**Kick-off: vertical take-off surveillance drone**

We patrol pipelines and coasts for clients, mostly from sites with no runway. Crews now wait for hired aircraft. I want our own fixed-wing surveillance drone that takes off and lands vertically. We will build 40 a year in our own workshop.

**Flight**
- Take-off mass at most 54.4 kg, the ceiling of our operating approval.
- Payload up to 14.5 kg including the camera, traded against fuel.
- Five hours' patrol at about 55 knots.
- Two minutes of hover at each end of a flight, with no ground charging between.
- Gusts of 3 g. Touchdown at 1 m/s sink with 0.4 m/s sideways drift, on unprepared ground.
- If it burns fuel, it must be kerosene, which our sites already hold.

**Payload**
- The camera must see all round, from the horizon to straight down.
- Clients' sensors travel in a pod under the belly and need 150 W at 28 V.

**Handling**
- Span under 5 m, for our shelters.
- Two people with hand tools must be able to break it down for a van with a 3 m load bay.
- It works outdoors, in light rain, and stands in hot sun.

**Safety**
- If the main power source fails, control and radio must last 30 minutes.
- The crew must be able to stop everything that turns, even if the autopilot has failed.

**Making it**
- Works cost at most €60,000 each, without the cameras.
- We are a printed-plastics and light-metal workshop. Our largest printer has a build space 600 mm long. We have no laminators.
- Tooling is capped at €25,000: a few small tools, not a set of airframe moulds.

Bring me a layout with its numbers, and tell me plainly where it falls short.

## Design

**Hovering and cruising want different power**

At 54.4 kg the aircraft weighs 534 N. I start with the power, because it decides the layout.

Four rotors of 750 mm carry 133 N each. Ideal hover power is 133^1.5 / √(2 × 1.225 × 0.442) = 1.48 kW per rotor. At a figure of merit of 0.63 that becomes 2.35 kW at the shaft, or 9.4 kW in all. Cruise needs far less. With an assumed glide ratio of 11, drag is 49 N, and at 28 m/s with a 70% propeller the shaft power is about 2 kW. Electrical loads add about 0.5 kW.

A pure multirotor would need about 50 kWh for five hours. The lift battery I can buy holds 450 Wh in 3.05 kg, so that means some 340 kg of cells. Electric cruise on the wing still needs about 80 kg. An engine that could hover by itself would have to give nearly five times the cruise power. So I split the jobs: batteries lift for minutes, and a bought 3 kW heavy-fuel two-stroke pushes for hours.

At 0.4 kg/kWh the engine burns about 1 kg an hour. The tank holds 6.1 kg and sits under the wing, near the centre of mass, so trim hardly moves as it empties.

Each boom has one battery for two rotors. Hover draws 50 A per rotor, so four minutes use 100 × 4/60 = 6.7 Ah of 8.7 Ah. The hover torque is 5.4 N m, against 6.3 N m rated and 8.5 N m peak. Full speed, 5,200 against 4,150 rpm, gives (5,200/4,150)² = 1.57 times hover thrust. Both motors then draw 204 A, the limit of their 200 A fuse, and run above their rated torque, so full thrust is for seconds only.

**Where the booms go**

Two booms under the wing carry the rotors 1,660 mm apart, ahead of and behind it. I set the booms 650 mm from the centre line. In the pusher's plane the rear rotor then sweeps in to x = 364 mm, and the pusher reaches 279 mm at that height, which leaves 85 mm. The rotors stand upright, so yaw in hover comes only from their drag torque. That is simple but weak in gusty wind. The motors must be tilted a few degrees sideways so that thrust helps, with wider wells and the girders' webs cut lower beside them, since an 80 mm motor has only 85 mm between the webs. The angle has to be worked out, and the rear shell's strength round its wider well checked.

An inverted-V tail joins the boom ends. It needs two panels, two ruddervators and a bent strap at the apex. Separate fins and a tailplane would need more surfaces and joints.

The wing has about 1.3 m², which asks for a lift coefficient of 0.85 at 55 knots. Its tips curl up, so their last 198 mm add only about 100 mm of width each.

**A nylon skin that carries little**

Laminate shells would be lighter, but we have neither laminators nor money for the moulds. Sintered PA12 needs no tooling at 40 a year. It is too soft to be the structure, so 1 to 1.6 mm shells go over metal and carbon, cut to lengths the printer takes. Only the nose hatch, about 640 mm long, has to lie slanted in it.

Yaw commands push the booms opposite ways in pitch. With 80 N more on one rotor and 80 N less on the other, each boom sees 133 N m. A 7075 box tube of 70 × 35 × 1.5 mm joins them and twists about 2.4° over 1.3 m. A 28 × 2 mm round tube in the same alloy has less than a fifth of its torsion constant, and would twist more than 13°.

Outboard of the box the load is mostly bending. A 3 g gust puts about 320 N m on the 28 × 2 mm carbon spar where it leaves the box: 320,000 / 992 = 323 MPa, or 485 MPa with the usual factor of 1.5. The tube's maker has yet to confirm that strength. Aluminium could do it at 1.75 times the weight.

Nylon grows far more than aluminium in the sun. A 485 mm wing shell gains about 1.9 mm on the box over 50 K. The inner shells are therefore bonded at the booms and slide at the roots across a 4 mm gap. Boom shells are located at one pair of screws and have 3 mm gaps; only the tail cone is bonded to the shell ahead of it.

Each boom is a girder: two laser-cut 7075 webs, 1 mm thick and 58 mm deep, with an 8 mm square 6061 tube bonded along each edge. All four webs share one drawing, and most boom shells fit either side.

**Standing on legs and fins**

The aircraft stands on two raked legs in front and two ventral fins behind. The fins serve as rear legs and save a second pair. If the structure gives 23 mm, a 1 m/s touchdown peaks at 1²/0.023, or about 4.5 g. By levers, each leg then takes 860 N and each fin 340 N.

The leg's load bends its boom with 860 × 0.534 = 460 N m at the front wing bolts. That is about 150 MPa in the girder, and about a fifth less once battery and front motor press down on it, against some 240 MPa yield in its tubes. I expect the rear shell to buckle at about 550 N on the fin, so the shell limits a landing, not the girder. The leg is tight too. Its rake bends it with 860 × 0.087 = 75 N m, about 330 MPa in its 16 × 1.5 mm tube. Half as much again for safety makes 495 MPa, against some 500 MPa yield. Drift bends it further, so it needs a thicker wall.

**Moving surfaces and camera**

Six sealed servos, rated 1.2 N m, work the surfaces through short pushrods. An aileron needs about 0.7 N m at 20° and 28 m/s. The flap needs about 1.4 N m at 30°, so its 15 mm servo arm drives a 22 mm horn and gives 1.76 N m. Hinge tubes can be drawn out to change a surface.

Pan and tilt share one drive: a frameless motor between two thin bearings. Bringing a 2 kg head to 120°/s in 0.1 s takes about 0.17 N m, against 0.25 N m rated. A slip ring makes pan endless. Tilt runs from 20° up to 110° down, and a brass weight balances the head. Silicone bushes keep engine shake out of the picture.

**Wiring and stopping**

The heavy lift currents stay inside each boom. Only the loom and aerial leads cross the field joints; at booms, outer panels and tail they part in keyed plugs. The generator gives 28 V and 18 A. A separate flight bus feeds autopilot, radio, engine unit and servos, and falls back on a 108 Wh battery.

Each boom's contactor latches on its own battery, so a broken control wire cannot open it in the air. The key switch and a radio relay trip both contactors and stop the engine through hard-wired lines that bypass the autopilot.

**Building and servicing it**

The wing shells slide onto the box and are bonded. The girders are built on the bench, and their shells slide on. Tank, beams and avionics go into the fuselage from above, and the engine comes as a module on a folded frame. The centre wing takes four M6 bolts and each boom four more. Each outer panel has one latch screw and each tail panel one pin and two screws in the apex strap. With the rear motor out, the apex strap undone and the tail unplugged, four screws free the boom's rear shell and bare the controller.

**Against the brief**

- Take-off mass: kept only by limiting the load. Payload: missed. The dry budget is 39 kg with the turret, but my estimate for these shells and cables is about 44 kg. With a full tank that leaves about 7.5 kg of payload, camera included. Even with no fuel, 14.5 kg is just out of reach. This is the price of nylon instead of laminate. Shells and cables must lose 5 kg: may bought laminate shells break the tooling cap for that, or do you accept the smaller payload? What such shells would weigh and cost must be checked first.
- Five hours at 55 knots: about 6 by calculation; to be tested.
- Hover: 6.7 of 8.7 Ah by calculation; to be tested hot and in wind.
- 3 g gust: to be proof-loaded, joints included.
- Touchdown: to be drop-tested, with thicker-walled legs. The fins are the weakest spot, and I expect them to bear only about 0.5 m/s of drift. With aviation's usual safety factor of 1.5 on the load, which grows with the drift, they must be strengthened to bear 1.5 × 0.4 = 0.6 m/s, at some cost in weight.
- Kerosene: met.
- Camera: missed in part. Its travel covers the range, but legs, fins, the belly aerial, the pusher and any pod cross the view near the horizon. Will you accept that the aircraft turns to look past them?
- Pod power: not shown yet. The 8 A outlet allows 224 W, but with 150 W in the pod and every battery charging, I estimate all loads at about 485 W of the generator's 504 W. They must be measured; if they run over, the chargers must be held back or the generator must grow.
- Span: met, 4.41 m.
- Van: met; the longest piece is a boom, 2.54 m, or 2.71 m with its rotors left on and parked lengthwise. Two-person breakdown is to be tried.
- Reserve power: 108 Wh / 135 W is about 45 minutes after losses; to be tested.
- Independent stop: provided, but it needs a live 28 V supply; to be tested with the autopilot dead. A small battery must back up the stop lines and feed a separate stop receiver, so that a dead supply cannot block them. It must go in charged for each flight and come out afterwards, since the key switch at "off" would drain it.
- Rain and hot sun: to be tested. The booms are open at the motors, so they drain. Their batteries and contactors are sealed, but the motor controllers are not specified so, and must be.
- Cost, tooling and 40 a year: not costed or planned. Quotes and workshop hours, the printer's included, must be set against your limits before release. Untooled shells, shared boom pieces, sawn tubes and one drive for both camera axes help. Only the tank and the engine shroud need forming tools.

The model that follows has none of these changes yet. I will not release it before the stop has its own battery and receiver, the fins and legs are stronger, the motor controllers are sealed and the rotors are tilted. Payload and camera view wait for your answers.

design.py (build123d, millimetres) builds the pieces and their assembly, and ends with product, the parts list, where each made piece names the folder of its shop programs. Its other words: bodies: what moves as one, the first standing still; joins: how the copies of a body hold; joints: a tree, each at 0 in the pose drawn; loops: pins that close a linkage; cables: drawn only; order: each copy with the way it comes from, and how far; show: about six seconds of the product at work; yearly: how many are made in a year; spec: the ratings, loads, sizes and flows of such a product; drives: what moves each axis; tools: tool points with their payload; balances: it walks, flies, swims or balances. Part 1 of 6:

FILE: design.py
"""X runs to the port tip, y aft from just ahead of the wing, z up from the feet."""

import functools
import math
from bisect import bisect
from itertools import accumulate

from build123d import *


# Fits
GLUE, RETAINER = 0.1, 0.03  # bond line, and the play on the diameter of a bonded bearing seat
PLAY = 0.3  # between printed pieces that come apart
BOND, SLIDE, BOSS_GAP = 0.15, 0.25, 0.5  # a side: a printed collar bonded on a tube, one that slides on it, and a boss beside a boom's web
SLEEVE = (4.3, 8, 5)  # aluminium spacer that takes an M4 screw's clamping force through a nylon wall
CLEAR = {2.2: 2.5, 2.9: 3.2, 3: 3.4, 4: 4.5, 5: 5.5, 6: 6.6}  # clearance holes
COVER_HOLE, COVER_SEAT = 4.2, 7.2  # M3 screws of the long hatches, with room for the printer's scatter
PILOT = {2.2: 1.7, 2.9: 2.3}  # holes for thread-forming screws
PITCH = {3: 0.5, 4: 0.7, 5: 0.8, 6: 1, 8: 1.25, 20: 1}
END_HOLE, MOUNT_HOLE, HOUSING_HOLE = (13, 10), (11, 8.5), (11, 9)  # blind threads: drilled and tapped depth
INSERT = {3: 5, 4: 6}  # length of a heat-set insert, by its thread
LAP = 12  # spigot from one shell into the next

# Fuselage. Rows: y, half width, bottom, top, height of the widest line, fullness above and below it
FUSELAGE = [(-778, 6, 374, 387, 380, 2, 2), (-750, 31, 343, 424, 382, 2, 2), (-700, 59, 311, 473, 387, 2, 2.1), (-650, 78, 289, 508, 392, 2.1, 2.3),
            (-600, 91, 275, 535, 397, 2.2, 2.5), (-500, 103, 261, 568, 400, 2.3, 2.9), (-420, 106, 257, 575, 400, 2.4, 3.1), (-330, 106, 256, 571, 400, 2.5, 3.2),
            (-200, 105, 255, 557, 400, 2.8, 3.3), (-50, 104, 255, 547, 400, 3.2, 3.4), (200, 103, 255, 547, 400, 3.6, 3.6), (310, 102, 255, 545, 400, 3.8, 4),
            (352, 102, 255, 528, 400, 4, 4.4)]
NOSE_Y, TUB_JOINT_Y, HATCH_END_Y, TUB_END_Y, FIREWALL_Y = -778, -200, -55, 352, 368
SEAM_Z, WING_SEAT_Z, DECK = 476, 463, 2.4
TUB_WALL, COVER_WALL = 1.6, 1.2
DECK_HALF, DECK_FRONT_Y, DECK_ROUND = 84, -672, 242  # the opening under the hatches
COAMING, SADDLE_LAP = (1.5, 6), 10  # an upstand round that opening and a lap under the hatch keep the rain out
SADDLE_LIP = ((76, 18), (96, 9), (108, 3.6), (119, 2.2))  # flares from the cover's wall over the wing's root: x, and height above the skin
HATCH_SCREW_Y, SADDLE_SCREW_Y, SADDLE_PAD = (-600, -360, -110), -25, (84, 305, 494)
HATCH_SLANT = 24  # it lies so in the printer
PITOT_Z, PITOT_D, PITOT_Y = 380, 6, (-810, -740)
PITOT_DRAIN = (0.8, 26)  # a hole underneath, so far behind the mouth
STATIC_AT, STATIC_D = (103.5, -100, 400), 14  # a static port in each flank
LAMP_AT, LAMP_WAY = (0, -736, 336), (0, -0.62, -0.78)
DOME_Y, PUCK_AT, ROD_Y, WHIP_Y = -425, (-45, -312), 332, 20
PATCH_Y, PATCH, PATCH_Z = (95, 235), (70, 125, 9), 548  # flat antennas on the saddle
TRANSPONDER_Y, HUMP_PLATE, HUMP_KNOB = 165, (-265, -210, 30, 1.5), (-152, 12, 4)  # a stub between those; on the hump a raised plate (from y, to y, width, height) and a knob
SENSOR_AT = (45, 300, 258)  # ground-height sensor under the belly
TANK, TANK_Y, TANK_Z, TANK_ROUND, TANK_WALL = (166, 400, 138), 95, 270, 45, 2
CRADLE_Y, FILLER_AT, PICKUP_Z, PAD = 0, (0, -22), 320, (60, 20, 9)
TUB_FRAME_T = 5  # under each cross beam a frame runs from flank to flank; it cradles the tank, and holds the fuselage sideways under the wing
CRADLE_PLAY = 1.5  # round the tank and the lift batteries
SWITCH_AT, COUPLING_AT, PANEL_D, PANEL_WALL, PANEL_NUT = (102, -150, 440), (102, FILLER_AT[1], 440), 20, 6, (24, 3)  # sunk in the port flank
BULKHEAD_Y, BULKHEAD_Z = -122, 434  # between the electrics and the fuel; the looms pass over it
VENT_Y, DRAIN_Y, DRAIN_D = -110, (-560, -225, -135, -60, 270), 4  # in the belly
SPOUT_Y, SPOUT = (26, 190), (8, 6)
PAYLOAD_Y, PAYLOAD_Z, PAYLOAD_SLANT = (-72, 108, 237, 338), 294, 25  # M4 hard points on both flanks, on which a belly pod hangs; screws blank them
PAYLOAD_SOCKET_Y = -165  # in the belly
INLET, INLET_PITCH, INLET_COUNT, INLET_AT = (6, 21), 10, 7, (-285, 292)  # slots for cooling air behind the turret; it leaves by the gap under the wing
TRAY, TRAY_Y, TRAY_Z, MOUNT_X, MOUNT_Y, MOUNT_H = (154, 388, 1.5), -321, 402, 66, (-492, -150), 10
TRAY_FLANGE, TRAY_BEND, DRIVER_HOLE = 16, 1.5, 9  # its long edges are folded up; the turret's screws are reached through it
CONVERTER, TURRET_SOCKET, TURRET_SOCKET_AT = (62, 40, 15), (26, 26, 18), (44, -424)  # under the tray, and on it
BOXES = {"Backup battery": (-478, (120, 64, 46)), "Autopilot": (-372, (110, 60, 30)), "Radio": (-296, (110, 64, 24))}  # y and size
COOLER, COOLER_FAN, COOLER_SCREW_X = (60, 20), 15, 35  # width and height of the fins under the radio, and their fan
BOARD, BOARD_Y, BOARD_HOLES, STANDOFF = (110, 110, 1.6), -186, 100, 8
PLUGS = {"J1": (-46, 0), "J2": (48, 0), "J12": (47, -22), "J13": (49, 22), "J7": (-27, 44), "J8": (0, 44), "J6": (27, 44),
         "J9": (-40, -44), "J3": (-28, -44), "J11": (-17, -42), "J10": (-7.3, -44), "J4": (14.5, -44), "J5": (39.3, -44)}  # on the power board

# Booms, with rows as for the fuselage
BOOM = [(-934, 4, 388, 396, 392, 2, 2), (-905, 24, 366, 419, 393, 2, 2), (-850, 39, 351, 442, 396, 2.2, 2.2), (-795, 48, 344, 452, 398, 2.5, 2.5),
        (-730, 50, 342, 456, 399, 2.7, 2.7), (-450, 50, 343, 458, 400, 2.8, 2.8), (-60, 50, 342, 463, 402, 2.8, 2.8), (500, 50, 342, 463, 403, 2.8, 2.8),
        (930, 50, 346, 463, 404, 2.8, 2.8), (1100, 46, 353, 462, 407, 2.7, 2.7), (1350, 33, 374, 459, 417, 2.6, 2.6), (1500, 23, 384, 456, 420, 2.8, 2.8),
        (1605, 11, 388, 452, 420, 3.2, 3.2)]
BOOM_X, BOOM_WALLS = 650, (1, 1.2, 1, 1.6, 1.6)  # the second shell carries the leg, and the last two the tail
BOOM_JOINTS = (-934, -645, -60, 520, 1090, 1605)  # shells as long as the printer takes
SHELL_GAP, SHELL_FLOAT = 3, 1  # no shell is bonded to the girder: each is located at one pair of screws, and open laps and slots take up its scatter and growth
ROTOR_Y, ROTOR_Z, WASHER_T = (-730, 930), 487, 2

WEB_X, WEB_T, WEB_Z = 42.5, 1, (372, 430)  # each boom's girder: two webs, each with a square tube bonded inside its top and bottom edge. It bears a landing of 9 g without the shells
CHORD, CHORD_Y = (8, 0.8, 1), (-704, 904)  # those tubes: side, wall and corner; they end clear of the motors
WEB = [(-797, 381), (-720, WEB_Z[0]), (930, WEB_Z[0]), (995, 381), (995, 403), (930, WEB_Z[1]), (-720, WEB_Z[1]), (-797, 403)]
WEB_SLOT, WEB_SLOT_PITCH, WEB_SLOT_ROWS = (56, 32), 70, ((-628, 6), (-166, 3), (120, 2), (286, 2), (470, 6))  # lightening slots: y of the first, and how many
LEG_FRAME_Y, LEG_FRAME_Z, LEG_FRAME_T = (-592, -522), 384, 5
CLAW_Y, CLAW_T, CLAW_DEPTH = (-75, -35, 495, 540, 745), 3, 6  # frames in the shells, whose claws slide along the chords and hold them sideways
DOUBLER, DOUBLER_Y, SPINE = 3.2, (850, 1050), (1.6, 8)  # the wall above and below the rear well, and a rib under the crown
SOLID_FLANK_Y = (872, 1010)  # from behind the tie screws the flanks are solid in to the webs, and the well has a rim as thick as that wall, so that it keeps its shape in a landing
FLANK_Y, FLANK_Z, LOCATING_Y = (-242, -207, 388, 423), 385, (-680, -207, 388, 980)  # screws through the shell into the webs, and those that have no slot
MOUNT, MOUNT_TOP, MOUNT_SCREW_Y, MOUNT_TIE_Y, TONGUE = (2 * WEB_X, 120, 7), 395, 50, 66, (44, 160)  # motor mount
MOTOR_D, MOTOR_STACK, MOTOR_BASE, MOTOR_PCD, HUB_PCD, HUB_D, HUB_H, PILOT_D = 80, 28, (62, 9), 36, 23, 36, 12, 10
MOTOR_PLUG, MOTOR_PLUG_AT, MOTOR_SOCKET_SCREW = (24, 20, 12), (0, 18, -25.5), (17, 23)  # under the mount, where a finger reaches it through the air outlet
WELL_SCREWS = (28, 132)  # on top, round each well
MOTOR_WELL, AIR_OUTLET = (83, 104), (46, 58)
ESC, ESC_Y, ESC_SCREWS = (44, 80, 22), 106, ((15, 60), (-15, 153))
BATTERY, BATTERY_Y, BATTERY_Z, BATTERY_PAD = (66, 330, 68), -300, 372, (50, 20, 12)
BATTERY_PAD_Y = (BATTERY_Y - 152, BATTERY_Y + 152)
BATTERY_SOCKET, BATTERY_SOCKET_Y, BATTERY_NOSE, BATTERY_HANDLE = (40, 24, 18), -245, (34, 18, 12), (120, 50, 5)  # the battery is lowered onto its contacts
CONTACTOR, CONTACTOR_Y, BAY_FLOOR_Z = (60, 48, 16), -365, 353  # under the battery
BATTERY_SHIM, BATTERY_CRADLE_Y = (56, 16, 2), (BATTERY_Y - 110, BATTERY_Y - 20, BATTERY_Y + 120)  # foam takes up the play in the cradle
ARMING, ARMING_AT, ARMING_PLUG, ARMING_GRIP = (40, 30, 28), (0, -105, 392), (16, 24, 54), 12
FINGER_WELL = (56, 28, 434)  # in the hatch, on both sides of the arming plug: its size, and the height of its floor
BOOM_HATCHES, BOOM_HATCH_W, LEDGE, LEDGE_Z = ((-484, -72), (545, 725)), 70, 15, 449
BOOM_PLUG_Z, PLUG_D, PLUG_L, STUB_Y = 458, 14, 18, 1565
PLUG_NOSE, PLUG_FLAT, PLUG_CONE = (9, 8), 1, 1.4  # the key of every round plug, and the lead-in on both halves
CUSHION, CUSHION_SHELF = (22, 12), (11, 2)  # the boom's socket floats 2 mm each way in a foam ring, on a shelf with a square hole
TAIL_LEAD_AT = (-24, 690, 366)  # under the service hatch the tail's leads unplug, so that the rear shell slides off
BEAM, BEAM_TOP, BEAM_SCREW, TUB_BEAM = (24, 20), 434, 6, 188  # cross beams under the wing bolts
BOOM_BEAM_TOP, BOOM_BEAM_H = WEB_Z[1] - CHORD[0], 16
ROTOR_ANGLES = (-62, 140, 220, 234)  # port front and rear, starboard front and rear
BLADE = [(13, 22, 10, 0), (45, 38, 9, 17), (110, 64, 7, 18), (200, 58, 5, 11), (300, 41, 3.5, 7.5), (355, 25, 2.5, 6.5), (375, 9, 1.5, 6)]  # radius, chord, thickness, pitch angle

# Wing. Rows: x, leading edge y, trailing edge y
WING = [(115, 28, 396), (1155, 28, 356), (1400, 31, 343), (1600, 44, 331), (1800, 70, 316), (1950, 102, 303), (2100, 146, 291)]
WING_Z, WING_THICK, WING_CAMBER, WING_INCIDENCE = 487, 0.125, 0.035, 2
WING_JOINTS = (115, 600, 700, 1155, 1670, 2100)  # the outer panel parts at 1155; the other joints are bonded
WING_GAP, SPAR_SETBACK = 4, 4  # the shells are bonded to the spars only at the centre and the booms, and have this room to grow and shrink with heat
TIP_RADIUS, TIP_CANT, TIP_LENGTH = 70, 72, 198
TIP = [(0, 146, 291), (40, 163, 290), (84, 193, 292), (140, 234, 300), (182, 261, 308), (198, 274, 310)]  # along the curl, leading and trailing edge
SKIN, RIB, BAY_LENGTH, TRAILING_EDGE = 1, 1.2, 165, 1.6
COLLAR, STRINGER = (1.5, 8), (0.8, 7)  # a rib's collar on a spar: wall and length; what is left of a slotted web under each skin
SPAR_Y, REAR_SPAR_Y, SPAR_Z, LOOM_Y, LOOM_Z = 132, 208, 486, 184, 483
BOX, BOX_ROUND, BOX_END = (70, 35, 1.5), 4.2, 680  # the torsion box from boom to boom: width, depth and wall
SPAR, REAR_SPAR, JOINER, REAR_JOINER = (28, 2), (12, 1), (23.8, 1.5), (9.8, 0.9)  # carbon tubes outboard of it: diameter and wall; the joiners are bonded in their panel while plugged into the spars
SPAR_ROOT_X, REAR_ROOT_X, SPAR_BLOCK = 470, 620, 20  # where the spars begin, and the length of the two blocks that seat each in the box
JOINER_X, REAR_JOINER_X, LEAD_IN = (905, 1505), (1075, 2108), 0.5
TIP_SPAR, TIP_SPAR_X, END_RIB_X = (20.6, 1), (1420, 1786), (1780, 1940)
SKIN_WEB_Y = {"flap": (88, SPAR_Y, 172, 226), "aileron": (88, SPAR_Y, 196)}
BOLT_SPREAD = 24  # each boom hangs on two hardpoints, so far to each side of its middle
BOLT_Y, BOLT_X, POST_D, POST_SEAT, POST_ROOM = (68, 244), (70, BOOM_X - BOLT_SPREAD, BOOM_X + BOLT_SPREAD), 14, 2, 1.3
HARDPOINT_T, HARDPOINT_Z, HARDPOINT_RING, HARDPOINT_END = 10, (470, 495), (76, 38), 8
HARDPOINT_HOLES = ((83, 16), (227, 17))  # lighten it: y and diameter
LATCH_AT, LATCH, WING_WHIP_AT = (1092, 72, 474), (22, 12), (-535, 70, 506)
LATCH_PLATE, LATCH_FLOOR = (44, 16, 1), 4
WHIP_LEAD_AT, LOOM_HOLE = (-85, 72), 18

# Tail, measured up each panel from the boom
TAIL_ROOT_Z, TAIL_APEX_Z, TAIL_Y, TAIL_SWEEP, TAIL_CHORD, TAIL_THICK = 422, 895, 1372, 0.05, 145, 0.13
TAIL_SLOPE = math.atan2(TAIL_APEX_Z - TAIL_ROOT_Z, BOOM_X)
TAIL_SPAN = math.hypot(TAIL_APEX_Z - TAIL_ROOT_Z, BOOM_X)
TAIL_JOINTS = (68, 430, 789)
TAIL_SPAR, TAIL_SPAR_X, TAIL_PIN_X, TAIL_NUT_Z = (12, 1), (22, 764), 54, 7.6
TAIL_PLUG = (9, 14, (5, 6), 0.6)  # diameter, length, nose and lead-in
TAIL_SPAR_AT, TAIL_LOOM_AT, TAIL_PEG_AT, TAIL_HINGE_AT = 27, 42, 64, 88  # behind the leading edge
STRAP_T, STRAP_BEND, STRAP_TOP, STRAP_LAND, STRAP_SCREW_AT = 1.5, 3, 20, 10, (45, 105)
STRAP_X = (769, 779)  # where the apex strap ends, and its screws

# Control surfaces: both ends of the hinge line, x of the bearings, x of the servo, its pushrod's length and its height over the hinge
HINGES = {"flap": ((115, 295, 480.6), (1155, 268, 480.6), (135, 603, 1135), 400, 90, 15.6),
          "aileron": ((1155, 268, 480.3), (2052, 245, 484), (1180, 1650, 2028), 1604, 90, 14.4),
          "ruddervator": (*((x, TAIL_Y + TAIL_SWEEP * x + TAIL_HINGE_AT, 0) for x in (TAIL_JOINTS[0], 767)), (90, 410, 745), 200, 42, 11)}
THROWS = {"flap": (0, 48), "aileron": (-20, 20), "ruddervator": (-25, 25)}  # of the servos; the flap goes down 30 degrees
HINGE_TUBE, BUSH, LUG_R, END_GAP = (6, 1), (6.1, 8, 6), 5.8, 2
PIN_X, PIN_SEAT = {"flap": (595.5, 704.5), "aileron": (1630,), "ruddervator": (110,)}, 5  # cross pins and screws; the aileron's stands between horn and middle lug, and takes up the bore's play there; with these out, the hinge tube is drawn and the surface comes off
FLAP_RIB, FLAP_PIN = (13, 26, 5), (2, 12)  # on each side of the boom a rib, pinned on the tube, passes the flap's torque: hub, reach and thickness
LUG_FLOAT = 1.5  # one lug locates a surface; at the others it may grow with heat
SERVO, SERVO_OFFSET, EAR, EAR_SCREW, SPLINE = (38, 32, 15), 8, (9, 2), (-43.5, 10), 5
SERVO_LUG, LUG_SCREW = 12, (8, -17)  # a third ear, at the output end, is screwed down in the pushrod's plane
SERVO_PLUG, SERVO_PLUG_NOSE, SERVO_LEAD_Z = (9, 7, 8), (4, 5, 2), -5.4  # latches on the case between its ears; its lead has 80 mm of slack in the wing
BLISTER = (50, 38, 9.5)
ARM_R, ARM_X, BALL, LINK_L, PUSHRODS = 22, (2, 5), 6, 16, {90: 75, 42: 25}
ARMS = {"flap": 15, "aileron": ARM_R, "ruddervator": ARM_R}  # the short arm gears the flap down

# Fins and legs
FIN = [(62, 1498, 1571, 10), (200, 1437, 1550, 14), (335, 1376, 1528, 18), (362, 1358, 1526, 21), (380, 1336, 1532, 27), (400, 1300, 1556, 36)]  # z, leading edge, trailing edge, thickness
FIN_TONGUE, FIN_TONGUE_Z, FIN_SCREW_AT = (14, 1426, 1476, 430), 374, (1458, 416)  # the tongue's thickness, from y, to y and top
FIN_WALL, FIN_FLANGE, FIN_FLANGE_SCREWS = 1.6, (1370, 1520, 410), ((1395, 403), (1487, 403))  # the flange laps up the boom's flanks: from y, to y and top
FIN_WEBS, FIN_WEB_Z, FIN_WEB_HOLE = (0.2, 0.4, 0.6), (100, 380), (6, 350)  # keep the fin's skins apart under a side load: share of the chord, from z and to z; diameter and z of a hole for the powder
FOOT_Y, FOOT_Z, FOOT_D, LEG_RAKE, LEG, LEG_LENGTH = -466, 8, 28, 14.5, (16, 1.5), 372
LEG_SCREW_AT = (13, 0, 333)
FAIRING = [(276, 10, 10), (295, 22, 12), (320, 48, 16), (340, 68, 21), (356, 82, 26)]  # z, half length, half width
FAIRING_FLANGE, FAIRING_WALL, FAIRING_SCREW_AT = (46, 176, 1.6), 1.8, (17, 61, 341)

# Turret, about the crossing of its axes
TURRET_Y, TILT_Z = -425, 198
HEAD_HALF, HEAD_R, HEAD_BALL, HEAD_WALL, HEAD_SPLIT = 68, 103, 112, 2, -38
FACETS = {"day": ((-17, -86, 24), (0, -1, 0.05)), "thermal": ((-27, -74, -50), (-0.12, -1, -0.32)), "laser": ((40, -76, -18), (0.42, -1, -0.12))}  # a window's middle, and where it looks
FLATS = [((0, 0, -98), (0, 0, -1)), ((0, 84, -50), (0, 1, -0.35)), ((-58, 0, -78), (-1, 0, -0.55)), ((58, 0, -78), (1, 0, -0.55))]
DAY_WINDOW, LASER_WINDOW, THERMAL_WINDOW, GLASS = 64, (42, 74), [(-26, -25), (28, -24), (33, 30), (-3, 30), (-26, 1)], 2
CAMERAS = {"day": (48, -79, 50, 31), "thermal": (42, -60, 40, 27)}  # barrel, its front and back, reach of its screws
LASER_SCREW_Z, LASER_LEAD_AT = (-2, -28), (36, -38)
BENCH, BENCH_T, HEAD_SCREWS = [(51, 81), (62, 50), (62, -50), (41, -89)], 2, [(45, 75), (-45, 75), (35, -83), (-35, -83)]
CONTROLLER, CONTROLLER_AT, CONTROLLER_SCREW_X = (84, 12, 92), (0, 64, -10), 47
CHEEK_X, CHEEK_R, CHEEK_POCKET, CHEEK_FLOOR, BRIDGE_Z = (70, 84), 56, 84, (74, -77), (106, 120)
CHEEK_COVER, CHEEK_PCD = (100, 1), 92
YOKE_CONE = [(77, 102), (106, 85), (120, 78)]  # z, radius
BAY = [(235, 120, 150, 26), (277, 106, 118, 8), (306, 89, 91, 0), (327, 85, 85, 0)]  # z, half width, half length, shift aft
TURRET_PLATE, TURRET_SCREWS, CEILING, CEILING_HOLE = (92, 4), (130, 76), 6, 76  # the screws stand beside the avionics
TURRET_BUSH, TURRET_SLEEVE = (9, 14, 12), (6, 1)  # the turret hangs on four silicone bushes, each with a cushion under the ceiling: neck, flange and height; the steel sleeve in each, and its flange
HEAD_SINK, HEAD_SINK_Z, HEAD_FAN, HEAD_FAN_AT = (76, 64, 18), -4, (30, 10), (20, 56)  # fins sunk in the head's back, and a fan that stirs the air inside
TURRET_GASKET, HEAD_GASKET = (3, 2), (2, 1.3)  # free and squeezed thickness
TRIM, TRIM_AT, TRIM_SCREW_X = (78, 18, 16), (0, 10, 84), 25  # balances the cameras about the tilt axis
TILT_RANGE, STOP_R, STOP_ANGLE = (-110, 20), 36, 45  # a screw in an arc groove stops the head 4 degrees past each end

# The drive that pan and tilt share; z runs from the shaft's flange into the housing
DRIVE_D, DRIVE_PCD, DRIVE_SPIGOT, DRIVE_Z = 66, 59, (50, 45, 4.5), (7, 37)
SHAFT_FLANGE, SHAFT_PCD, SHAFT_SPIGOT, SHAFT_BORE, SHAFT_END = (44, 6), 37, (24, 2), 14, 47
MAIN_BEARING, TAIL_BEARING, IDLE_BEARING = (30, 42, 7), (20, 32, 7), (15, 24, 5)  # 6806, 6804 and 6802
STATOR, STATOR_Z, MAGNETS = (50, 35, 8), 20, (33.8, 26)
CAP_Z, TAIL_BEARING_Z, CIRCLIP, ENCODER_Z, READER_Z, COVER_Z = (34, 40), 36, (19, 1.2), 44.2, (47.7, 49.3), (42.5, 52)
READER_D, COVER_PILOT, SLIP_RING_D = 46, 0.2, 12.5  # the cover is centred on the cap, and the board in the cover, with that play

# Engine
CRANK_Z, CYLINDER_Y, PUSHER_Y, PUSHER_HUB, PUSHER_PCD, PUSHER_ANGLE = 435, 560, 676, (50, 22), 34, 22
PUSHER_BLADE = [(18, 26, 18, 0), (55, 30, 12, 38), (110, 44, 8, 35), (170, 43, 6, 24.5), (230, 34, 4, 18.5), (272, 21, 2.5, 16), (285, 9, 1.5, 15)]  # as BLADE
FRAME_HALF, FRAME_Z, FRAME_ROUND, FRAME_T, FRAME_END_Y, FRAME_FLANGE = 100, (257, 460), 50, 2, 450, (42, 316)  # inside sizes
FRAME_WINDOWS = [[(376, 428), (376, 346), (436, 392)], [(392, 450), (440, 450), (440, 412)], [(386, 334), (440, 372), (440, 318), (400, 318)]]
FRAME_SCREW_Y, FRAME_SCREW_Z, FRAME_SCREW_X = 360, (325, 385, 445), 30
ISOLATOR, ISOLATOR_X, ISOLATOR_Z = 20, 74, (335, 440)
ISOLATOR_NECK, REBOUND = 12, 8  # a bolt through each isolator and its rebound cushion keeps the engine even if the rubber fails
PUMP, GENERATOR_UNIT, FLANGE_SCREWS = (60, 30, 34), (60, 34, 54), (46, 16)  # on the frame's flanges, between the isolators
ECU, ECU_Y, ECU_SCREWS = (84, 62, 34), 412, (70, 44)
ECU_SOCKETS, ECU_SOCKET_D = ((-15, 24), (15, 14)), 22  # capped service sockets under the frame: y and length
FIREWALL_T, GROMMETS = 0.5, ((0, 436), (0, PICKUP_Z))
MUFFLER, MUFFLER_Z = (184, 110, 160), 320
THROTTLE_AT = (29, 456, 494)
SHROUD = [(445, 40, 637), (480, 56, 656), (510, 61, 660), (555, 61, 655), (600, 61, 640), (630, 58, 621), (669, 51, 591)]  # y, half width, top
SHROUD_Y, SHROUD_CROWN, SHROUD_FOOT_Z, SHROUD_T = (452, 662), 48, 510, 1
SHROUD_EDGE = [(440, 598), (478, 596), (492, 560), (504, 522), (612, 522), (626, 528), (670, 520)]  # y, z of its lower edge
SHROUD_SCREWS, SHROUD_SEAT, PLUG_AT, PLUG_HOLE = ((585, 590), (525, 545)), 60, (548, 604), 23


# ---------------------------------------------------------------- Features and lofted forms

CUT = Mode.SUBTRACT
UP = (Align.CENTER, Align.CENTER, Align.MIN)
FAR = 3000


def block(x0, x1, y0, y1, z0, z1, mode=Mode.ADD):
    """A box between those limits, in the part that is being built."""
    add(Solid.make_box(abs(x1 - x0), abs(y1 - y0), abs(z1 - z0), Plane((min(x0, x1), min(y0, y1), min(z0, z1)))), mode=mode)


def peg(a, b, d, mode=Mode.ADD):
    """A cylinder from a to b, in the part that is being built."""
    run = Vector(b) - Vector(a)
    add(Solid.make_cylinder(d / 2, run.length, Plane(a, z_dir=run)), mode=mode)


def turned(*outline, mode=Mode.ADD):
    """Revolves an outline of (diameter, z) about Z, in the part that is being built."""
    add(Solid.revolve(Face(Wire.make_polygon([(d / 2, 0, z) for d, z in outline])), 360, Axis.Z), mode=mode)


def blind_thread(d, depths):
    """A drilled and tapped hole at each of the current locations."""
    Hole(d / 2, depths[1])
    Hole((d - PITCH[d]) / 2, depths[0])


def facing(at, way, across=None):
    """The place at a point whose z looks that way."""
    return Location(Plane(at, x_dir=across, z_dir=way))


def through(rows, s):
    """The other columns at s, on curves that pass through the rows and never overshoot them."""
    rates = [[(v - u) / (b[0] - a[0]) for u, v in zip(a, b)] for a, b in zip(rows, rows[1:])]
    slopes = [rates[0], *([2 * p * q / (p + q) if p * q > 0 else 0 for p, q in zip(a, b)] for a, b in zip(rates, rates[1:])), rates[-1]]
    k = min(max(bisect([r[0] for r in rows], s) - 1, 0), len(rows) - 2)
    h = rows[k + 1][0] - rows[k][0]
    t = (s - rows[k][0]) / h
    return [(1 + 2 * t) * (1 - t) ** 2 * a + t * (1 - t) ** 2 * h * p + t * t * (3 - 2 * t) * b + t * t * (t - 1) * h * q for a, b, p, q in zip(rows[k], rows[k + 1], slopes[k], slopes[k + 1])][1:]


def spaced(a, b, count):
    return [a + (b - a) * k / (count - 1) for k in range(count)]


def hull_row(rows, y, inset=0):
    """Half width, bottom, top, widest line and fullness of a hull at y, so far inside its skin."""
    row, ahead = through(rows, y), through(rows, y + 1)
    for i, way in enumerate((-1, 1, -1)):
        row[i] += way * inset * math.hypot(1, ahead[i] - row[i])
    return row


def flank(rows, y, z):
    """x of a hull's skin."""
    half, z0, z1, mid, above, below = hull_row(rows, y)
    high, n = (z1 - mid, above) if z > mid else (mid - z0, below)
    return half * (1 - (abs(z - mid) / high) ** n) ** (1 / n)


def crown(rows, y, x=0):
    """z of a hull's top."""
    half, _, z1, mid, n, _ = hull_row(rows, y)
    return mid + (z1 - mid) * (1 - (abs(x) / half) ** n) ** (1 / n)


def hull_section(rows, y, inset, points=32):
    half, z0, z1, mid, above, below = hull_row(rows, y, inset)
    fine = []
    for t in spaced(0, 2 * math.pi, 361):
        high, n = (z1 - mid, above) if math.cos(t) > 0 else (mid - z0, below)
        r = (abs(math.sin(t)) ** n + abs(math.cos(t)) ** n) ** (-1 / n)
        fine.append((half * r * math.sin(t), mid + high * r * math.cos(t)))
    run = [0, *accumulate(math.dist(a, b) for a, b in zip(fine, fine[1:]))]
    spots = []
    for s in spaced(0, run[-1], points + 1)[:-1]:
        i = bisect(run, s) - 1
        x, z = (a + (b - a) * (s - run[i]) / (run[i + 1] - run[i]) for a, b in zip(fine[i], fine[i + 1]))
        spots.append(Vector(x, y, z))
    return Wire([Edge.make_spline(spots, periodic=True, parameters=list(range(points + 1)))])


def sleeve_of(rows, y, inset, y0, y1):
    """The hull's section at y, so far inside the skin, drawn straight from y0 to y1."""
    return Solid.extrude(Face(hull_section(rows, y, inset)).translate((0, y0 - y, 0)), (0, y1 - y0, 0))


def hull(rows, y0, y1, inset=0):
    """A smooth solid along Y from y0 to y1, so far inside the skin; its sections crowd toward the ends of a nose or a long shell."""
    count = min(max(round((y1 - y0) / 45), 3), 12)
    ys = spaced(y0, y1, count)
    if hull_row(rows, y0)[0] < 20 or y1 - y0 > 600:
        ys = [y0 + (y1 - y0) * (0.2 * t + 0.4 * (1 - math.cos(math.pi * t))) for t in spaced(0, 1, count + 8)]
    return Solid.make_loft([hull_section(rows, y, inset) for y in ys])


def wing_row(x):
    """Leading edge, trailing edge, thickness, height, camber and incidence of the wing at x."""
    front, back = through(WING if x > WING[1][0] else WING[:2], max(x, WING[0][0]))
    return front, back, WING_THICK * (back - front), WING_Z, WING_CAMBER, WING_INCIDENCE


def tail_row(x):
    front = TAIL_Y + TAIL_SWEEP * x
    return front, front + TAIL_CHORD, TAIL_THICK * TAIL_CHORD, 0, 0, 0


def foil_at(row, y):
    """Height of the mean line, and half the thickness, of a four-digit aerofoil at y."""
    front, back, thick, z, camber, incidence = row
    u = max((y - front) / (back - front), 0)
    mean = z + (back - front) * (camber * (4 * u * (1 - u) - 8 / 9) - math.tan(math.radians(incidence)) * (u - 1 / 3))
    return mean, 5 * thick * (0.2969 * math.sqrt(u) - 0.126 * u - 0.3516 * u**2 + 0.2843 * u**3 - 0.1036 * u**4) + u * TRAILING_EDGE / 2


def foil(row, x=0, inset=0):
    """The aerofoil's outline across X; with inset, the room in it, which ends where the skins close in."""
    front, back = row[:2]
    if inset > 0:
        back = max(y for y in spaced(front, back, 400) if foil_at(row, y)[1] > inset + 0.7)

    def skin(t):
        y = front + (back - front) * t * t
        mean, half = foil_at(row, y)
        return Vector(x, y, mean + math.copysign(half, t))

    ts = spaced(-1, 1, 25)
    points = [skin(t) + (skin(t + 1e-4) - skin(t - 1e-4)).normalized().cross(Vector(inset, 0, 0)) for t in ts]
    return Wire([Edge.make_spline(points, parameters=ts), Edge.make_line(points[-1], points[0])])


def aerofoil(row_at, x0, x1, inset=0):
    """A length of wing or tail."""
    count = 6 if row_at is wing_row and x1 > WING_JOINTS[3] + LAP else 2
    return Solid.make_loft([foil(row_at(x), x, inset) for x in spaced(x0, x1, count)])


def tip_place(s):
    """Where the wing tip's section lies, s along the curl."""
    turn = min(s / TIP_RADIUS, math.radians(TIP_CANT))
    run = s - turn * TIP_RADIUS
    x = WING_JOINTS[-1] + TIP_RADIUS * math.sin(turn) + run * math.cos(turn)
    return Location((x, 0, WING_Z + TIP_RADIUS * (1 - math.cos(turn)) + run * math.sin(turn)), (0, -math.degrees(turn), 0))


def tip_body(s0, s1, inset=0):
    def row(s):
        front, back = through(TIP, s)
        return front, back, max(WING_THICK * (back - front), 8), 0, WING_CAMBER, WING_INCIDENCE

    return Solid.make_loft([foil(row(s), 0, inset).moved(tip_place(s)) for s in spaced(s0, s1, 12)])


def fin_body(z0, z1, inset=0):
    def row(z):
        front, back, thick = through(FIN, z)
        return front + 2 * inset, back - 9 * inset, thick - 2 * inset, 0, 0, 0

    zs = [z1 - (z1 - z0) * (0.35 * t + 0.65 * t * t) for t in spaced(1, 0, 14)]
    return Solid.make_loft([foil(row(z)).moved(Location((0, 0, z), (0, -90, 0))) for z in zs])


def leg_y(z):
    return FOOT_Y - (z - FOOT_Z) * math.tan(math.radians(LEG_RAKE))


def oval(y, z, half_width, half_length):
    return Wire([Edge.make_ellipse(half_length + 0.01, half_width, Plane((0, y, z), x_dir=(0, 1, 0), z_dir=(0, 0, 1)))])


def fairing_body(z0=FAIRING[0][0], inset=0):
    return Solid.make_loft([oval(leg_y(z), z, *(half - k * inset for half, k in zip(through(FAIRING, z)[::-1], (1, 3)))) for z in spaced(z0, FAIRING[-1][0], 7)])


def bay_body(grow=0):
    """The recess in the belly in which the turret turns."""
    return Solid.make_loft([oval(TURRET_Y + aft, z + grow, across + grow, along + grow) for z, across, along, aft in BAY], ruled=True)


def head_body(inset=0):
    """The turret's faceted head, about the crossing of its axes."""
    with BuildPart(mode=Mode.PRIVATE) as head:
        Sphere(HEAD_BALL - inset, rotation=(0, 90, 0))
        Cylinder(HEAD_R - inset, 2 * (HEAD_HALF - inset), rotation=(0, 90, 0), mode=Mode.INTERSECT)
        for at, way in [*FACETS.values(), *FLATS]:
            split(bisect_by=Plane(at, z_dir=way).offset(-inset), keep=Keep.BOTTOM)
    return head.part


def tail_place(side):
    """A tail panel's frame: x up its span, y aft; the outer face is -z to port and +z to starboard."""
    way = Vector(-side * math.cos(TAIL_SLOPE), 0, math.sin(TAIL_SLOPE))
    return facing((side * BOOM_X, 0, TAIL_ROOT_Z), way.cross(Vector(0, 1, 0)), way)


# ---------------------------------------------------------------- Wing, tail and control surfaces

def row_of(kind):
    return tail_row if kind == "ruddervator" else wing_row


def hinge_point(kind, x):
    a, b = map(Vector, HINGES[kind][:2])
    return a + (b - a) * ((x - a.X) / (b.X - a.X))


def hinge_place(kind, x):
    """On the hinge line at x: X runs outward along it, Y forward, and Z out of the face that carries the horn."""
    way = (hinge_point(kind, 1) - hinge_point(kind, 0)).normalized()
    return facing(hinge_point(kind, x), way.cross(Vector(0, -1, 0)), way)


def servo_place(kind):
    x, rod, high = HINGES[kind][3:]
    return hinge_place(kind, x) * Pos(0, math.sqrt(rod**2 - (high + ARMS[kind] - ARM_R) ** 2), high)


def nose_radius(kind, x):
    return foil_at(row_of(kind)(x), hinge_point(kind, x).Y)[1] + 0.9


def hinge_nose(kind, x0, x1, grow, mode=Mode.ADD):
    """The cone about the hinge line that a surface's nose and its cove follow, a little longer than x0 to x1."""
    length = (hinge_point(kind, x1) - hinge_point(kind, x0)).length + 4
    add(Solid.make_cone(nose_radius(kind, x0) + grow + 0.05, nose_radius(kind, x1) + grow, length, Plane(hinge_point(kind, x0 - 2), z_dir=Plane(hinge_place(kind, x0)).x_dir)), mode=mode)


def behind_hinge(kind, x0, x1, radii=0, ahead=0, mode=Mode.ADD):
    """All that lies aft of a line so many nose radii and millimetres ahead of the hinge."""
    edge = [(x + past, hinge_point(kind, x).Y - radii * nose_radius(kind, x) - ahead, -FAR) for x, past in ((x0, -2), (x1, 2))]
    add(Solid.extrude(Face(Wire.make_polygon([*edge, (x1 + 2, FAR, -FAR), (x0 - 2, FAR, -FAR)])), (0, 0, 2 * FAR)), mode=mode)


def slab(x0, x1, mode=Mode.ADD):
    block(x0, x1, -FAR, FAR, -FAR, FAR, mode)


def tail_point(x, behind, z=0):
    return Vector(x, tail_row(x)[0] + behind, z)


def spars_in(kind):
    """Both ends and the diameter of each tube that runs through that panel."""
    if kind == "ruddervator":
        return [(*(tail_point(x, TAIL_SPAR_AT) for x in (0, TAIL_SPAR_X[1] + SPAR_SETBACK)), TAIL_SPAR[0])]
    tubes = {"flap": ((SPAR, SPAR_Y, WING_JOINTS[2], FAR), (REAR_SPAR, REAR_SPAR_Y, WING_JOINTS[2], FAR)),
             "aileron": ((JOINER, SPAR_Y, 0, JOINER_X[1]), (TIP_SPAR, SPAR_Y, 0, TIP_SPAR_X[1]), (REAR_JOINER, REAR_SPAR_Y, 0, FAR))}
    return [(Vector(start, y, SPAR_Z), Vector(end + SPAR_SETBACK, y, SPAR_Z), size[0]) for size, y, start, end in tubes[kind]]


def box_section(grow=0):
    """The torsion box's outline, so much larger a side."""
    with BuildSketch(mode=Mode.PRIVATE) as outline:
        RectangleRounded(BOX[0] + 2 * grow, BOX[1] + 2 * grow, BOX_ROUND + grow)
    return outline.sketch


def box_way(x0, x1, grow, mode=Mode.ADD):
    extrude(Plane.YZ.offset(x0) * Pos(SPAR_Y, SPAR_Z) * box_section(grow), amount=x1 - x0, mode=mode)


def collar(a, b, d, x, length, wall=COLLAR[0]):
    """Round the tube from a to b, at x."""
    peg(*(a + (b - a) * ((at - a.X) / (b.X - a.X)) for at in (x - length / 2, x + length / 2)), d + 2 * (SLIDE + wall))


def rib(kind, x):
    """A rib at x with a collar on each spar, a way for the loom and a lightening hole."""
    row = row_of(kind)(x)
    with BuildPart(mode=Mode.PRIVATE) as part:
        slab(x - RIB / 2, x + RIB / 2)
        if kind == "ruddervator":
            holes = [(row[0] + TAIL_LOOM_AT, 0, 7)]
        else:
            y = row[0] + 0.12 * (row[1] - row[0])
            holes = [(LOOM_Y, LOOM_Z, LOOM_HOLE) if kind == "flap" else (LOOM_Y, SPAR_Z, min(PLUG_D + 2 * GLUE, row[2] / 2))]
            holes += [(y, foil_at(row, y)[0], row[2] / 2.4)] * (x < WING_JOINTS[4] + LAP and abs(x - WING_JOINTS[3]) > LAP)
        for y, z, d in holes:
            peg((x - RIB, y, z), (x + RIB, y, z), d, CUT)
        for a, b, d in spars_in(kind):
            if a.X < x < b.X:
                collar(a, b, d, x, COLLAR[1])
        if kind == "ruddervator":  # the collar is run into both skins
            spar_y = tail_point(x, TAIL_SPAR_AT).Y
            block(x - COLLAR[1] / 2 - 0.5, x + COLLAR[1] / 2 + 0.5, spar_y - TAIL_SPAR[0] / 2, spar_y + TAIL_SPAR[0] / 2, -FAR, FAR)
        if kind == "flap" and x < BOX_END:
            block(x - COLLAR[1] / 4, x + COLLAR[1] / 4, SPAR_Y - BOX[0] / 2 - 2, SPAR_Y + BOX[0] / 2 + 2, -FAR, FAR)
    return part.part


def rib_stations(x0, x1):
    return spaced(x0 + RIB / 2, x1 - RIB / 2, max(round((x1 - x0) / BAY_LENGTH), 3) + 1)


def panel(kind, x0, x1, cove=None, ribs=None, inside=None, bonded=0):
    """A length of wing or tail: skins, ribs and rear web; from cove[0] to cove[1] the cove, hinge lugs and servo bay of a control surface.
    inside: further bosses; bonded: how far from x0 its collars are bonded on the spars, on which the others slide."""
    row_at, (_, _, bearings, servo_x, _, _) = row_of(kind), HINGES[kind]
    ribs = ribs or rib_stations(x0, x1)
    lugs = [hinge_place(kind, x) for x in bearings if cove and x0 < x < x1]
    with BuildPart(mode=Mode.PRIVATE) as part:
        add(aerofoil(row_at, x0, x1))
        with BuildPart(mode=CUT):  # the bays between the ribs
            add(aerofoil(row_at, x0 - 1, x1 + 1, SKIN))
            with BuildPart(mode=CUT):
                if x0 < 0:
                    block(x0 - 2, x1 + 2, HINGES[kind][0][1] - 14, FAR, -FAR, FAR)
                else:
                    behind_hinge(kind, x0, x1, 1, 1 + RIB + 0.5 * (cove not in (None, (x0, x1))))
                add([rib(kind, x) for x in ribs] + ([inside] if inside else []))
                if kind == "aileron" and x0 < servo_x < x1:  # a pad on the web, ahead of the horn
                    with Locations(hinge_place(kind, servo_x)):
                        block(ARM_X[0] - 3, ARM_X[1] + 3, 0, nose_radius(kind, servo_x) + 2 + RIB, -ARM_R, ARM_R)
        if cove:
            with BuildPart(mode=CUT):
                hinge_nose(kind, *cove, 1)
                behind_hinge(kind, *cove, 0.65, 0.6)
                if x0 < servo_x < x1:  # room for the horn
                    with Locations(hinge_place(kind, servo_x)):
                        block(ARM_X[0] - 1.5, ARM_X[1] + 1.5, 0, nose_radius(kind, servo_x) + 1.4, 2, ARM_R)
                slab(cove[0] - 1, cove[1] + (cove[1] == x1), Mode.INTERSECT)
                with Locations(lugs):
                    block(-BUSH[2] / 2, BUSH[2] / 2, 0, ARM_R, -LUG_R, LUG_R, CUT)
                    peg((-BUSH[2] / 2, 0, 0), (BUSH[2] / 2, 0, 0), 2 * LUG_R, CUT)
        if x0 < servo_x < x1:
            with Locations(servo_place(kind) * Pos(0, -SERVO_OFFSET, 0)):
                block(-BLISTER[0] - 2, SERVO_LUG + 2, -BLISTER[1] / 2 - 2, BLISTER[1] / 2 + 2, -EAR[1] / 2, -SERVO[2] / 2 - 2)
        with BuildPart(mode=CUT):
            if kind == "flap" and x0 < BOX_END:
                box_way(x0 - 1, x1 + 1, BOND if bonded else SLIDE)
            for a, b, d in (spar for spar in spars_in(kind) if spar[0].X < x1 and spar[1].X > x0):
                start, middle, end = (a + (b - a) * ((x - a.X) / (b.X - a.X)) for x in (x0 - 3, x0 + bonded, min(x1 + 3, b.X)))
                if bonded:
                    peg(start, end, d + 2 * BOND)
                if middle.X < end.X:
                    peg(middle if bonded else start, end, d + 2 * SLIDE)
            for at in lugs:
                with Locations(at):
                    peg((-4, 0, 0), (4, 0, 0), BUSH[1] + GLUE)
            if x0 < servo_x < x1:  # the servo's pocket and screw holes, and a window through which its plug is drawn out
                with Locations(servo_place(kind) * Pos(0, -SERVO_OFFSET, 0)):
                    block(-SERVO[0] - PLAY, PLAY, -SERVO[1] / 2 - PLAY, SERVO[1] / 2 + PLAY, 5, -SERVO[2] / 2 - PLAY)
                    block(0, ARM_X[1] + 2.5, SERVO_OFFSET - 9, SERVO[1] / 2 + PLAY, 5, -SERVO[2] / 2 - PLAY)
                    block(-BLISTER[0] - PLAY, SERVO_LUG + PLAY, -BLISTER[1] / 2 - PLAY, BLISTER[1] / 2 + PLAY, 5, -EAR[1] / 2)
                    block(-BLISTER[0], -SERVO[0], -SERVO_PLUG[1] / 2 - 1, SERVO_PLUG[1] / 2 + 1, 0, -SERVO[2] / 2 - 2.1)
                    block(-BLISTER[0] - 2.1, -SERVO[0], -2.5, 2.5, SERVO_LEAD_Z + 2, -SERVO[2] / 2 - 2.1)
                    for y in (-EAR_SCREW[1], EAR_SCREW[1]):
                        peg((EAR_SCREW[0], y, 0), (EAR_SCREW[0], y, -9.6), PILOT[2.9])
                    peg((LUG_SCREW[0], LUG_SCREW[1] + SERVO_OFFSET, 0), (LUG_SCREW[0], LUG_SCREW[1] + SERVO_OFFSET, -SERVO[2] / 2), 4)
    return part.part


def surface(kind, cove, gaps=(END_GAP, END_GAP)):
    """A length of flap, aileron or ruddervator, hollow, pinned on its hinge tube, and notched for the lugs and the horn."""
    row_at, (_, _, bearings, servo_x, _, _) = row_of(kind), HINGES[kind]
    x0, x1 = cove[0] + gaps[0], cove[1] - gaps[1]
    plays = (PLAY, LUG_FLOAT, LUG_FLOAT) if kind == "flap" else (LUG_FLOAT, PLAY, LUG_FLOAT)
    lugs = [(hinge_place(kind, x), BUSH[2] / 2 + play) for x, play in zip(bearings, plays) if x0 < x < x1]
    horns = [hinge_place(kind, servo_x) * Pos(sum(ARM_X) / 2, 0, 0)] * (x0 < servo_x < x1)
    pins = [(hinge_place(kind, x), 1 if x > (x0 + x1) / 2 else -1) for x in PIN_X[kind] if x0 < x < x1]
    slot, (hub, reach, thick) = (ARM_X[1] - ARM_X[0]) / 2 + GLUE, FLAP_RIB
    with BuildPart(mode=Mode.PRIVATE) as part:
        add(aerofoil(row_at, x0, x1))
        with BuildPart(mode=Mode.INTERSECT):
            hinge_nose(kind, *cove, 0)
            behind_hinge(kind, *cove)
        with BuildPart(mode=CUT):
            add(aerofoil(row_at, x0 - 1, x1 + 1, SKIN))
            with BuildPart(mode=Mode.INTERSECT):
                hinge_nose(kind, *cove, -SKIN - 0.15)
                behind_hinge(kind, *cove)
                slab(x0 + 2, x1 - 2, Mode.INTERSECT)
                for x in spaced(x0, x1, 4)[1:-1]:
                    slab(x - RIB / 2, x + RIB / 2, CUT)
                with BuildPart(mode=CUT):  # solid round the notches and pins
                    for at, half in lugs:
                        with Locations(at):
                            block(-half - 2.5, half + 2.5, -LUG_R - 3, ARM_R, -ARM_R, ARM_R)
                    for at in horns:
                        with Locations(at):
                            block(-slot - 2.5, slot + 2.5, -ARM_R - 2, ARM_R, -ARM_R, ARM_R)
                    for at, _ in pins:
                        with Locations(at):
                            block(-4.5, 4.5, -reach - 5 if kind == "flap" else -5, ARM_R, -ARM_R, ARM_R)
        with BuildPart(mode=CUT):
            peg(hinge_point(kind, x0 - 2), hinge_point(kind, x1 + 2), HINGE_TUBE[0] + PLAY)
            for at, way in pins:
                if kind == "flap":  # the rib's pocket in the end, and a way for its pin and a punch
                    extrude(at * Plane.YZ.offset(-way * thick / 2).location * flap_rib_outline(GLUE), amount=way * 2 * thick)
                    with Locations(at):
                        peg((0, 0, -ARM_R), (0, 0, ARM_R), FLAP_PIN[0] + 0.5)
                else:
                    with Locations(at):
                        turned((0, -PIN_SEAT), (PILOT[2.2], -PIN_SEAT), (PILOT[2.2], 0), (CLEAR[2.2], 0), (CLEAR[2.2], PIN_SEAT), (4.8, PIN_SEAT), (4.8, ARM_R), (0, ARM_R))
            for at, half in lugs:
                with Locations(at):
                    block(-half, half, -LUG_R - 1.5, ARM_R, -ARM_R, ARM_R)
            for at in horns:
                with Locations(at):
                    block(-slot, slot, -6, ARM_R, -ARM_R, ARM_R)
                    block(-slot, slot, -ARM_R - PLAY, 0, -2, ARM_R)
    return part.part


def flap_rib_outline(grow=0):
    """A hub with a tapered blade; x points forward."""
    hub, reach, _ = FLAP_RIB
    big, small = hub / 2 + grow, 2.5 + grow
    taper = math.asin((big - small) / reach)
    with BuildSketch(mode=Mode.PRIVATE) as outline:
        Polygon(*((x - r * math.sin(taper), side * r * math.cos(taper)) for x, r, side in ((0, big, 1), (-reach, small, 1), (-reach, small, -1), (0, big, -1))), align=None)
        Circle(big)
        with Locations((-reach, 0)):
            Circle(small)
    return outline.sketch


def make_flap_rib():
    """Bonded in the flap's end, and pinned on the hinge tube."""
    hub, _, thick = FLAP_RIB
    with BuildPart() as flap_rib:
        extrude(flap_rib_outline(), amount=thick / 2, both=True)
        Cylinder((HINGE_TUBE[0] + GLUE) / 2, thick, mode=CUT)
        peg((0, -hub, 0), (0, hub, 0), FLAP_PIN[0], CUT)
    return flap_rib.part


def make_flap_pin():
    """A slotted spring pin, as it sits in its hole."""
    d, length = FLAP_PIN
    with BuildPart() as pin:
        with BuildSketch():
            Circle(d / 2)
            Circle(0.3 * d, mode=CUT)
            Rectangle(0.1 * d, d, align=(Align.CENTER, Align.MIN), mode=CUT)
        extrude(amount=length / 2, both=True)
    return pin.part


def keyed(d, z0, z1, play=0):
    """A plug's round body, or its seat; the flat toward +x clocks both halves alike."""
    with BuildPart(mode=Mode.PRIVATE) as body:
        peg((0, 0, z0), (0, 0, z1), d + 2 * play)
        block(d / 2 - PLUG_FLAT + play, d, -d, d, z0, z1, CUT)
    return body.part


def keyed_seat(place, d, z0, z1, mode=CUT):
    add(keyed(d, z0, z1, GLUE).moved(place), mode=mode)


PANEL_PLUG_PLACE = facing((WING_JOINTS[3], LOOM_Y, SPAR_Z), (1, 0, 0), (0, 1, 0))
BOOM_PLUG_PLACE = facing((0, LOOM_Y, BOOM_PLUG_Z), (0, 0, 1), (0, 1, 0))

TAIL_PLUG_PLACE = facing(tail_point(TAIL_JOINTS[0], TAIL_LOOM_AT), (1, TAIL_SWEEP, 0), (0, 0, 1))


def closed_trailing_edge(x0, x1, front):
    """The room in the fixed trailing edge over a boom or the fuselage."""
    with BuildPart(mode=Mode.PRIVATE) as room:
        add(aerofoil(wing_row, x0, x1, SKIN))
        block(-FAR, FAR, front, FAR, -FAR, FAR, Mode.INTERSECT)
    return room.part


def bolt_holes(x):
    """Ways for the two wing bolts at x from above, and for their posts from below."""
    for y in BOLT_Y:
        peg((x, y, WING_Z), (x, y, WING_Z + 40), 11.5)
        peg((x, y, WING_Z), (x, y, WING_Z - 40), POST_D + 2 * POST_ROOM)


def make_wing_centre():
    half, (pad_x, pad_y, pad_z) = WING_JOINTS[0] - WING_GAP, SADDLE_PAD
    with BuildPart() as wing:
        add(panel("flap", -half, half, ribs=[0], bonded=FAR))
        add(closed_trailing_edge(-half + RIB, half - RIB, HINGES["flap"][0][1] - 12), mode=CUT)
        with Locations((pad_x, pad_y, 0), (-pad_x, pad_y, 0)):  # seats of the saddle cover
            peg((0, 0, pad_z - 12), (0, 0, pad_z), 12)
        with BuildPart(mode=CUT):
            peg((-FAR, pad_y + 20, 477), (FAR, pad_y + 20, 477), 8)  # lets the powder out
            peg((*WHIP_LEAD_AT, WING_SEAT_Z - 5), (*WHIP_LEAD_AT, LOOM_Z - 8), 7)
            for side in (1, -1):
                bolt_holes(side * BOLT_X[0])
                block(side * 14, side * 44, LOOM_Y - 12, LOOM_Y + 14, WING_SEAT_Z - 5, LOOM_Z - 8)
                peg((side * pad_x, pad_y, pad_z + 1), (side * pad_x, pad_y, pad_z - 8), 4)
    return wing.part


def skin_webs(kind, x0, x1):
    """Thin webs along the span, slotted twice in each bay, which keep the skin's free width under its buckling limit."""
    (thick, deep), ribs = STRINGER, rib_stations(x0, x1)
    pitch = (ribs[1] - ribs[0]) / 2
    with BuildPart(mode=Mode.PRIVATE) as webs:
        for y in SKIN_WEB_Y[kind]:
            with BuildSketch(Plane.XZ.offset(-y)):
                with Locations(((x0 + x1) / 2, WING_Z)):
                    Rectangle(x1 - x0, 60)
                if y == SPAR_Y:
                    with Locations(((x0 + x1) / 2, SPAR_Z)):
                        Rectangle(x1 - x0, spars_in(kind)[0][2] + 1.5, mode=CUT)
                else:
                    for x in spaced(ribs[0] + pitch / 2, ribs[-1] - pitch / 2, 2 * len(ribs) - 2):
                        mean, half = foil_at(wing_row(x), y)
                        with Locations((x, mean)):
                            SlotOverall(pitch - 10, 2 * (half - SKIN - deep), mode=CUT)
            extrude(amount=thick / 2, both=True)
    return webs.part


def wing_spigot(x, length, play):
    """Reaches inboard from the rib at x into the open end of the next shell."""
    with BuildPart(mode=Mode.PRIVATE) as spigot:
        for wall, mode in ((0, Mode.ADD), (SKIN, CUT)):
            with BuildPart(mode=mode):
                add(aerofoil(wing_row, x - length - wall, x + RIB / 2 + wall, SKIN + play + wall))
                behind_hinge("flap", x - length, x + RIB, 1, 1 + RIB + play + wall, CUT)
    return spigot.part


@functools.cache
def make_port_inner_wing():
    """Bonded to the boom wing only; its spigot slides in the wing centre."""
    root, end = WING_JOINTS[:2]
    with BuildPart() as wing:
        add(panel("flap", root, end, cove=(root, end), inside=skin_webs("flap", root, end)))
        add(wing_spigot(root, WING_GAP + LAP, PLAY))
    return wing.part


def make_starboard_inner_wing():
    x, y, z = WING_WHIP_AT
    with BuildPart() as wing:
        add(mirror(make_port_inner_wing(), Plane.YZ, mode=Mode.PRIVATE))
        peg((x, y, z - 12), (x, y, z), 12)  # seat of the whip
        peg((x, y, z - 13), (x, y, z + 1), INSERT[4] - 1, CUT)
    return wing.part


@functools.cache
def make_port_boom_wing():
    """Its rib and the two hardpoints are bonded to the torsion box through its open outer end; the flap's tube runs through its fixed trailing edge."""
    x0, x1 = WING_JOINTS[1:3]
    with BuildPart() as boss:
        peg((BOOM_X, LOOM_Y, 0), (BOOM_X, LOOM_Y, HARDPOINT_Z[0] - PLAY), PLUG_D + 4)
    with BuildPart() as wing:
        add(panel("flap", x0, x1, ribs=[x0 + RIB / 2], inside=boss.part, bonded=FAR))
        add(closed_trailing_edge(x0 + 8, x1 - RIB, hinge_point("flap", x1).Y - 9), mode=CUT)
        with BuildPart(mode=CUT):
            for x in BOLT_X[1:]:
                bolt_holes(x)
            keyed_seat(Pos(BOOM_X, 0, 0) * BOOM_PLUG_PLACE, PLUG_D, 0, LOOM_Z - BOOM_PLUG_Z, Mode.ADD)
            peg(hinge_point("flap", x0 - 2), hinge_point("flap", x1 + 2), HINGE_TUBE[0] + 1)
            with Locations(hinge_place("flap", HINGES["flap"][2][1])):
                peg((-6, 0, 0), (BUSH[2] / 2, 0, 0), BUSH[1] + GLUE)
    return wing.part


def make_starboard_boom_wing():
    return mirror(make_port_boom_wing(), Plane.YZ)


def plug_boss(x0, x1):
    """The wall round the plug at the outer panel's joint."""
    block(x0, x1, LOOM_Y - 10, LOOM_Y + 10, SPAR_Z - 13, SPAR_Z + 9)


@functools.cache
def make_port_mid_wing():
    (x, y, z), (wide, high), end = LATCH_AT, LATCH, WING_JOINTS[3]
    with BuildPart() as bosses:
        block(x - LATCH_PLATE[0] / 2 - 2, end, y - wide / 2 - 2, y + wide / 2 + 2, -FAR, z + high + 2)
        plug_boss(end - 12, end + 2)
        for spar in spars_in("flap"):  # long collars, in which the spars end
            collar(*spar, end, 2 * (SPAR_SETBACK + 9), 2.5)
        add(skin_webs("flap", *WING_JOINTS[2:4]))
    with BuildPart() as wing:
        add(panel("flap", *WING_JOINTS[2:4], cove=WING_JOINTS[2:4], inside=bosses.part))
        add(wing_spigot(WING_JOINTS[2], LAP, GLUE))
        with BuildPart(mode=CUT):
            block(x - 13, end + 1, y - wide / 2 - PLAY, y + wide / 2 + PLAY, z, z + high + PLAY)  # takes the outer panel's tongue
            block(x + 12, end + 1, y - wide / 2 - PLAY, y + wide / 2 + PLAY, z - 1, z)  # which bears only at its screw
            peg((x, y, z - 20), (x, y, z + 1), CLEAR[4])
            with BuildSketch(Plane.XY.offset(z - LATCH_FLOOR)), Locations((x, y)):
                RectangleRounded(LATCH_PLATE[0] + 2 * PLAY, LATCH_PLATE[1] + 2 * PLAY, 3)
            extrude(amount=-10)
            keyed_seat(PANEL_PLUG_PLACE, PLUG_D, -13, 1, Mode.ADD)
    return wing.part


@functools.cache
def make_port_outer_wing():
    (x, y, z), (wide, high), root = LATCH_AT, LATCH, WING_JOINTS[3]
    with BuildPart() as bosses:
        plug_boss(root - 2, root + 12)
        for spar in spars_in("aileron")[::2]:  # long collars, by which the joiners are bonded
            collar(*spar, root, 2 * LAP, 2.5)
        block(root, root + 20, y - wide / 2 - 2, y + wide / 2 + 2, -FAR, FAR)  # root of the tongue
        add(skin_webs("aileron", *WING_JOINTS[3:5]))
    with BuildPart() as tongue:  # of the latch
        block(x - 12, root + 1, y - wide / 2, y + wide / 2, z, z + high)
        chamfer(tongue.faces().sort_by(Axis.X)[0].edges(), 2)
    with BuildPart() as wing:
        add(panel("aileron", *WING_JOINTS[3:5], cove=WING_JOINTS[3:5], inside=bosses.part, bonded=2 * LAP))
        add(tongue.part)
        with BuildPart(mode=CUT):
            peg((x, y, z - 1), (x, y, z + high + 1), 5)
            keyed_seat(PANEL_PLUG_PLACE, PLUG_D, -1, 13, Mode.ADD)
    return wing.part


def make_latch_plate():
    """Spreads the latch screw's force on the nylon."""
    long, wide, thick = LATCH_PLATE
    with BuildPart() as plate:
        with BuildSketch():
            RectangleRounded(long, wide, 3)
            Circle(CLEAR[4] / 2, mode=CUT)
        extrude(amount=thick)
    return plate.part


AILERON_END = (WING_JOINTS[4], HINGES["aileron"][1][0])
RUDDERVATOR_END = (TAIL_JOINTS[1], HINGES["ruddervator"][1][0])


@functools.cache
def make_port_end_wing():
    return panel("aileron", *WING_JOINTS[4:], cove=AILERON_END, ribs=[WING_JOINTS[4] + RIB / 2, *END_RIB_X, WING_JOINTS[5] - RIB / 2])


def tip_point(s):
    """On the way of the tip light's lead."""
    front, back = through(TIP, s)
    return (tip_place(s) * Pos(0, front + 0.33 * (back - front), 0)).position


def light_place():
    return facing(tip_point(TIP_LENGTH), Plane(tip_place(TIP_LENGTH)).x_dir)


@functools.cache
def make_port_wing_tip():
    root = WING_JOINTS[-1]
    with BuildPart() as tip:
        add(tip_body(0, TIP_LENGTH))
        add(tip_body(14, 168, SKIN), mode=CUT)
        with BuildPart(mode=CUT):
            peg((root - 1, REAR_SPAR_Y, SPAR_Z), (REAR_JOINER_X[1] + SPAR_SETBACK, REAR_SPAR_Y, SPAR_Z), REAR_JOINER[0] + 2 * SLIDE)
            peg((root - 1, LOOM_Y, SPAR_Z), tip_point(20), 7)
            peg(tip_point(160), tip_point(TIP_LENGTH - 3), 4)
            with Locations(light_place()):
                peg((0, 0, -5), (0, 0, 1), 5)
    return tip.part


@functools.cache
def make_port_inner_flap():
    return surface("flap", WING_JOINTS[:2])


@functools.cache
def make_port_outer_flap():
    return surface("flap", WING_JOINTS[2:4])


@functools.cache
def make_port_inner_aileron():
    return surface("aileron", WING_JOINTS[3:5], (END_GAP, 0))


@functools.cache
def make_port_outer_aileron():
    return surface("aileron", AILERON_END, (0, END_GAP))
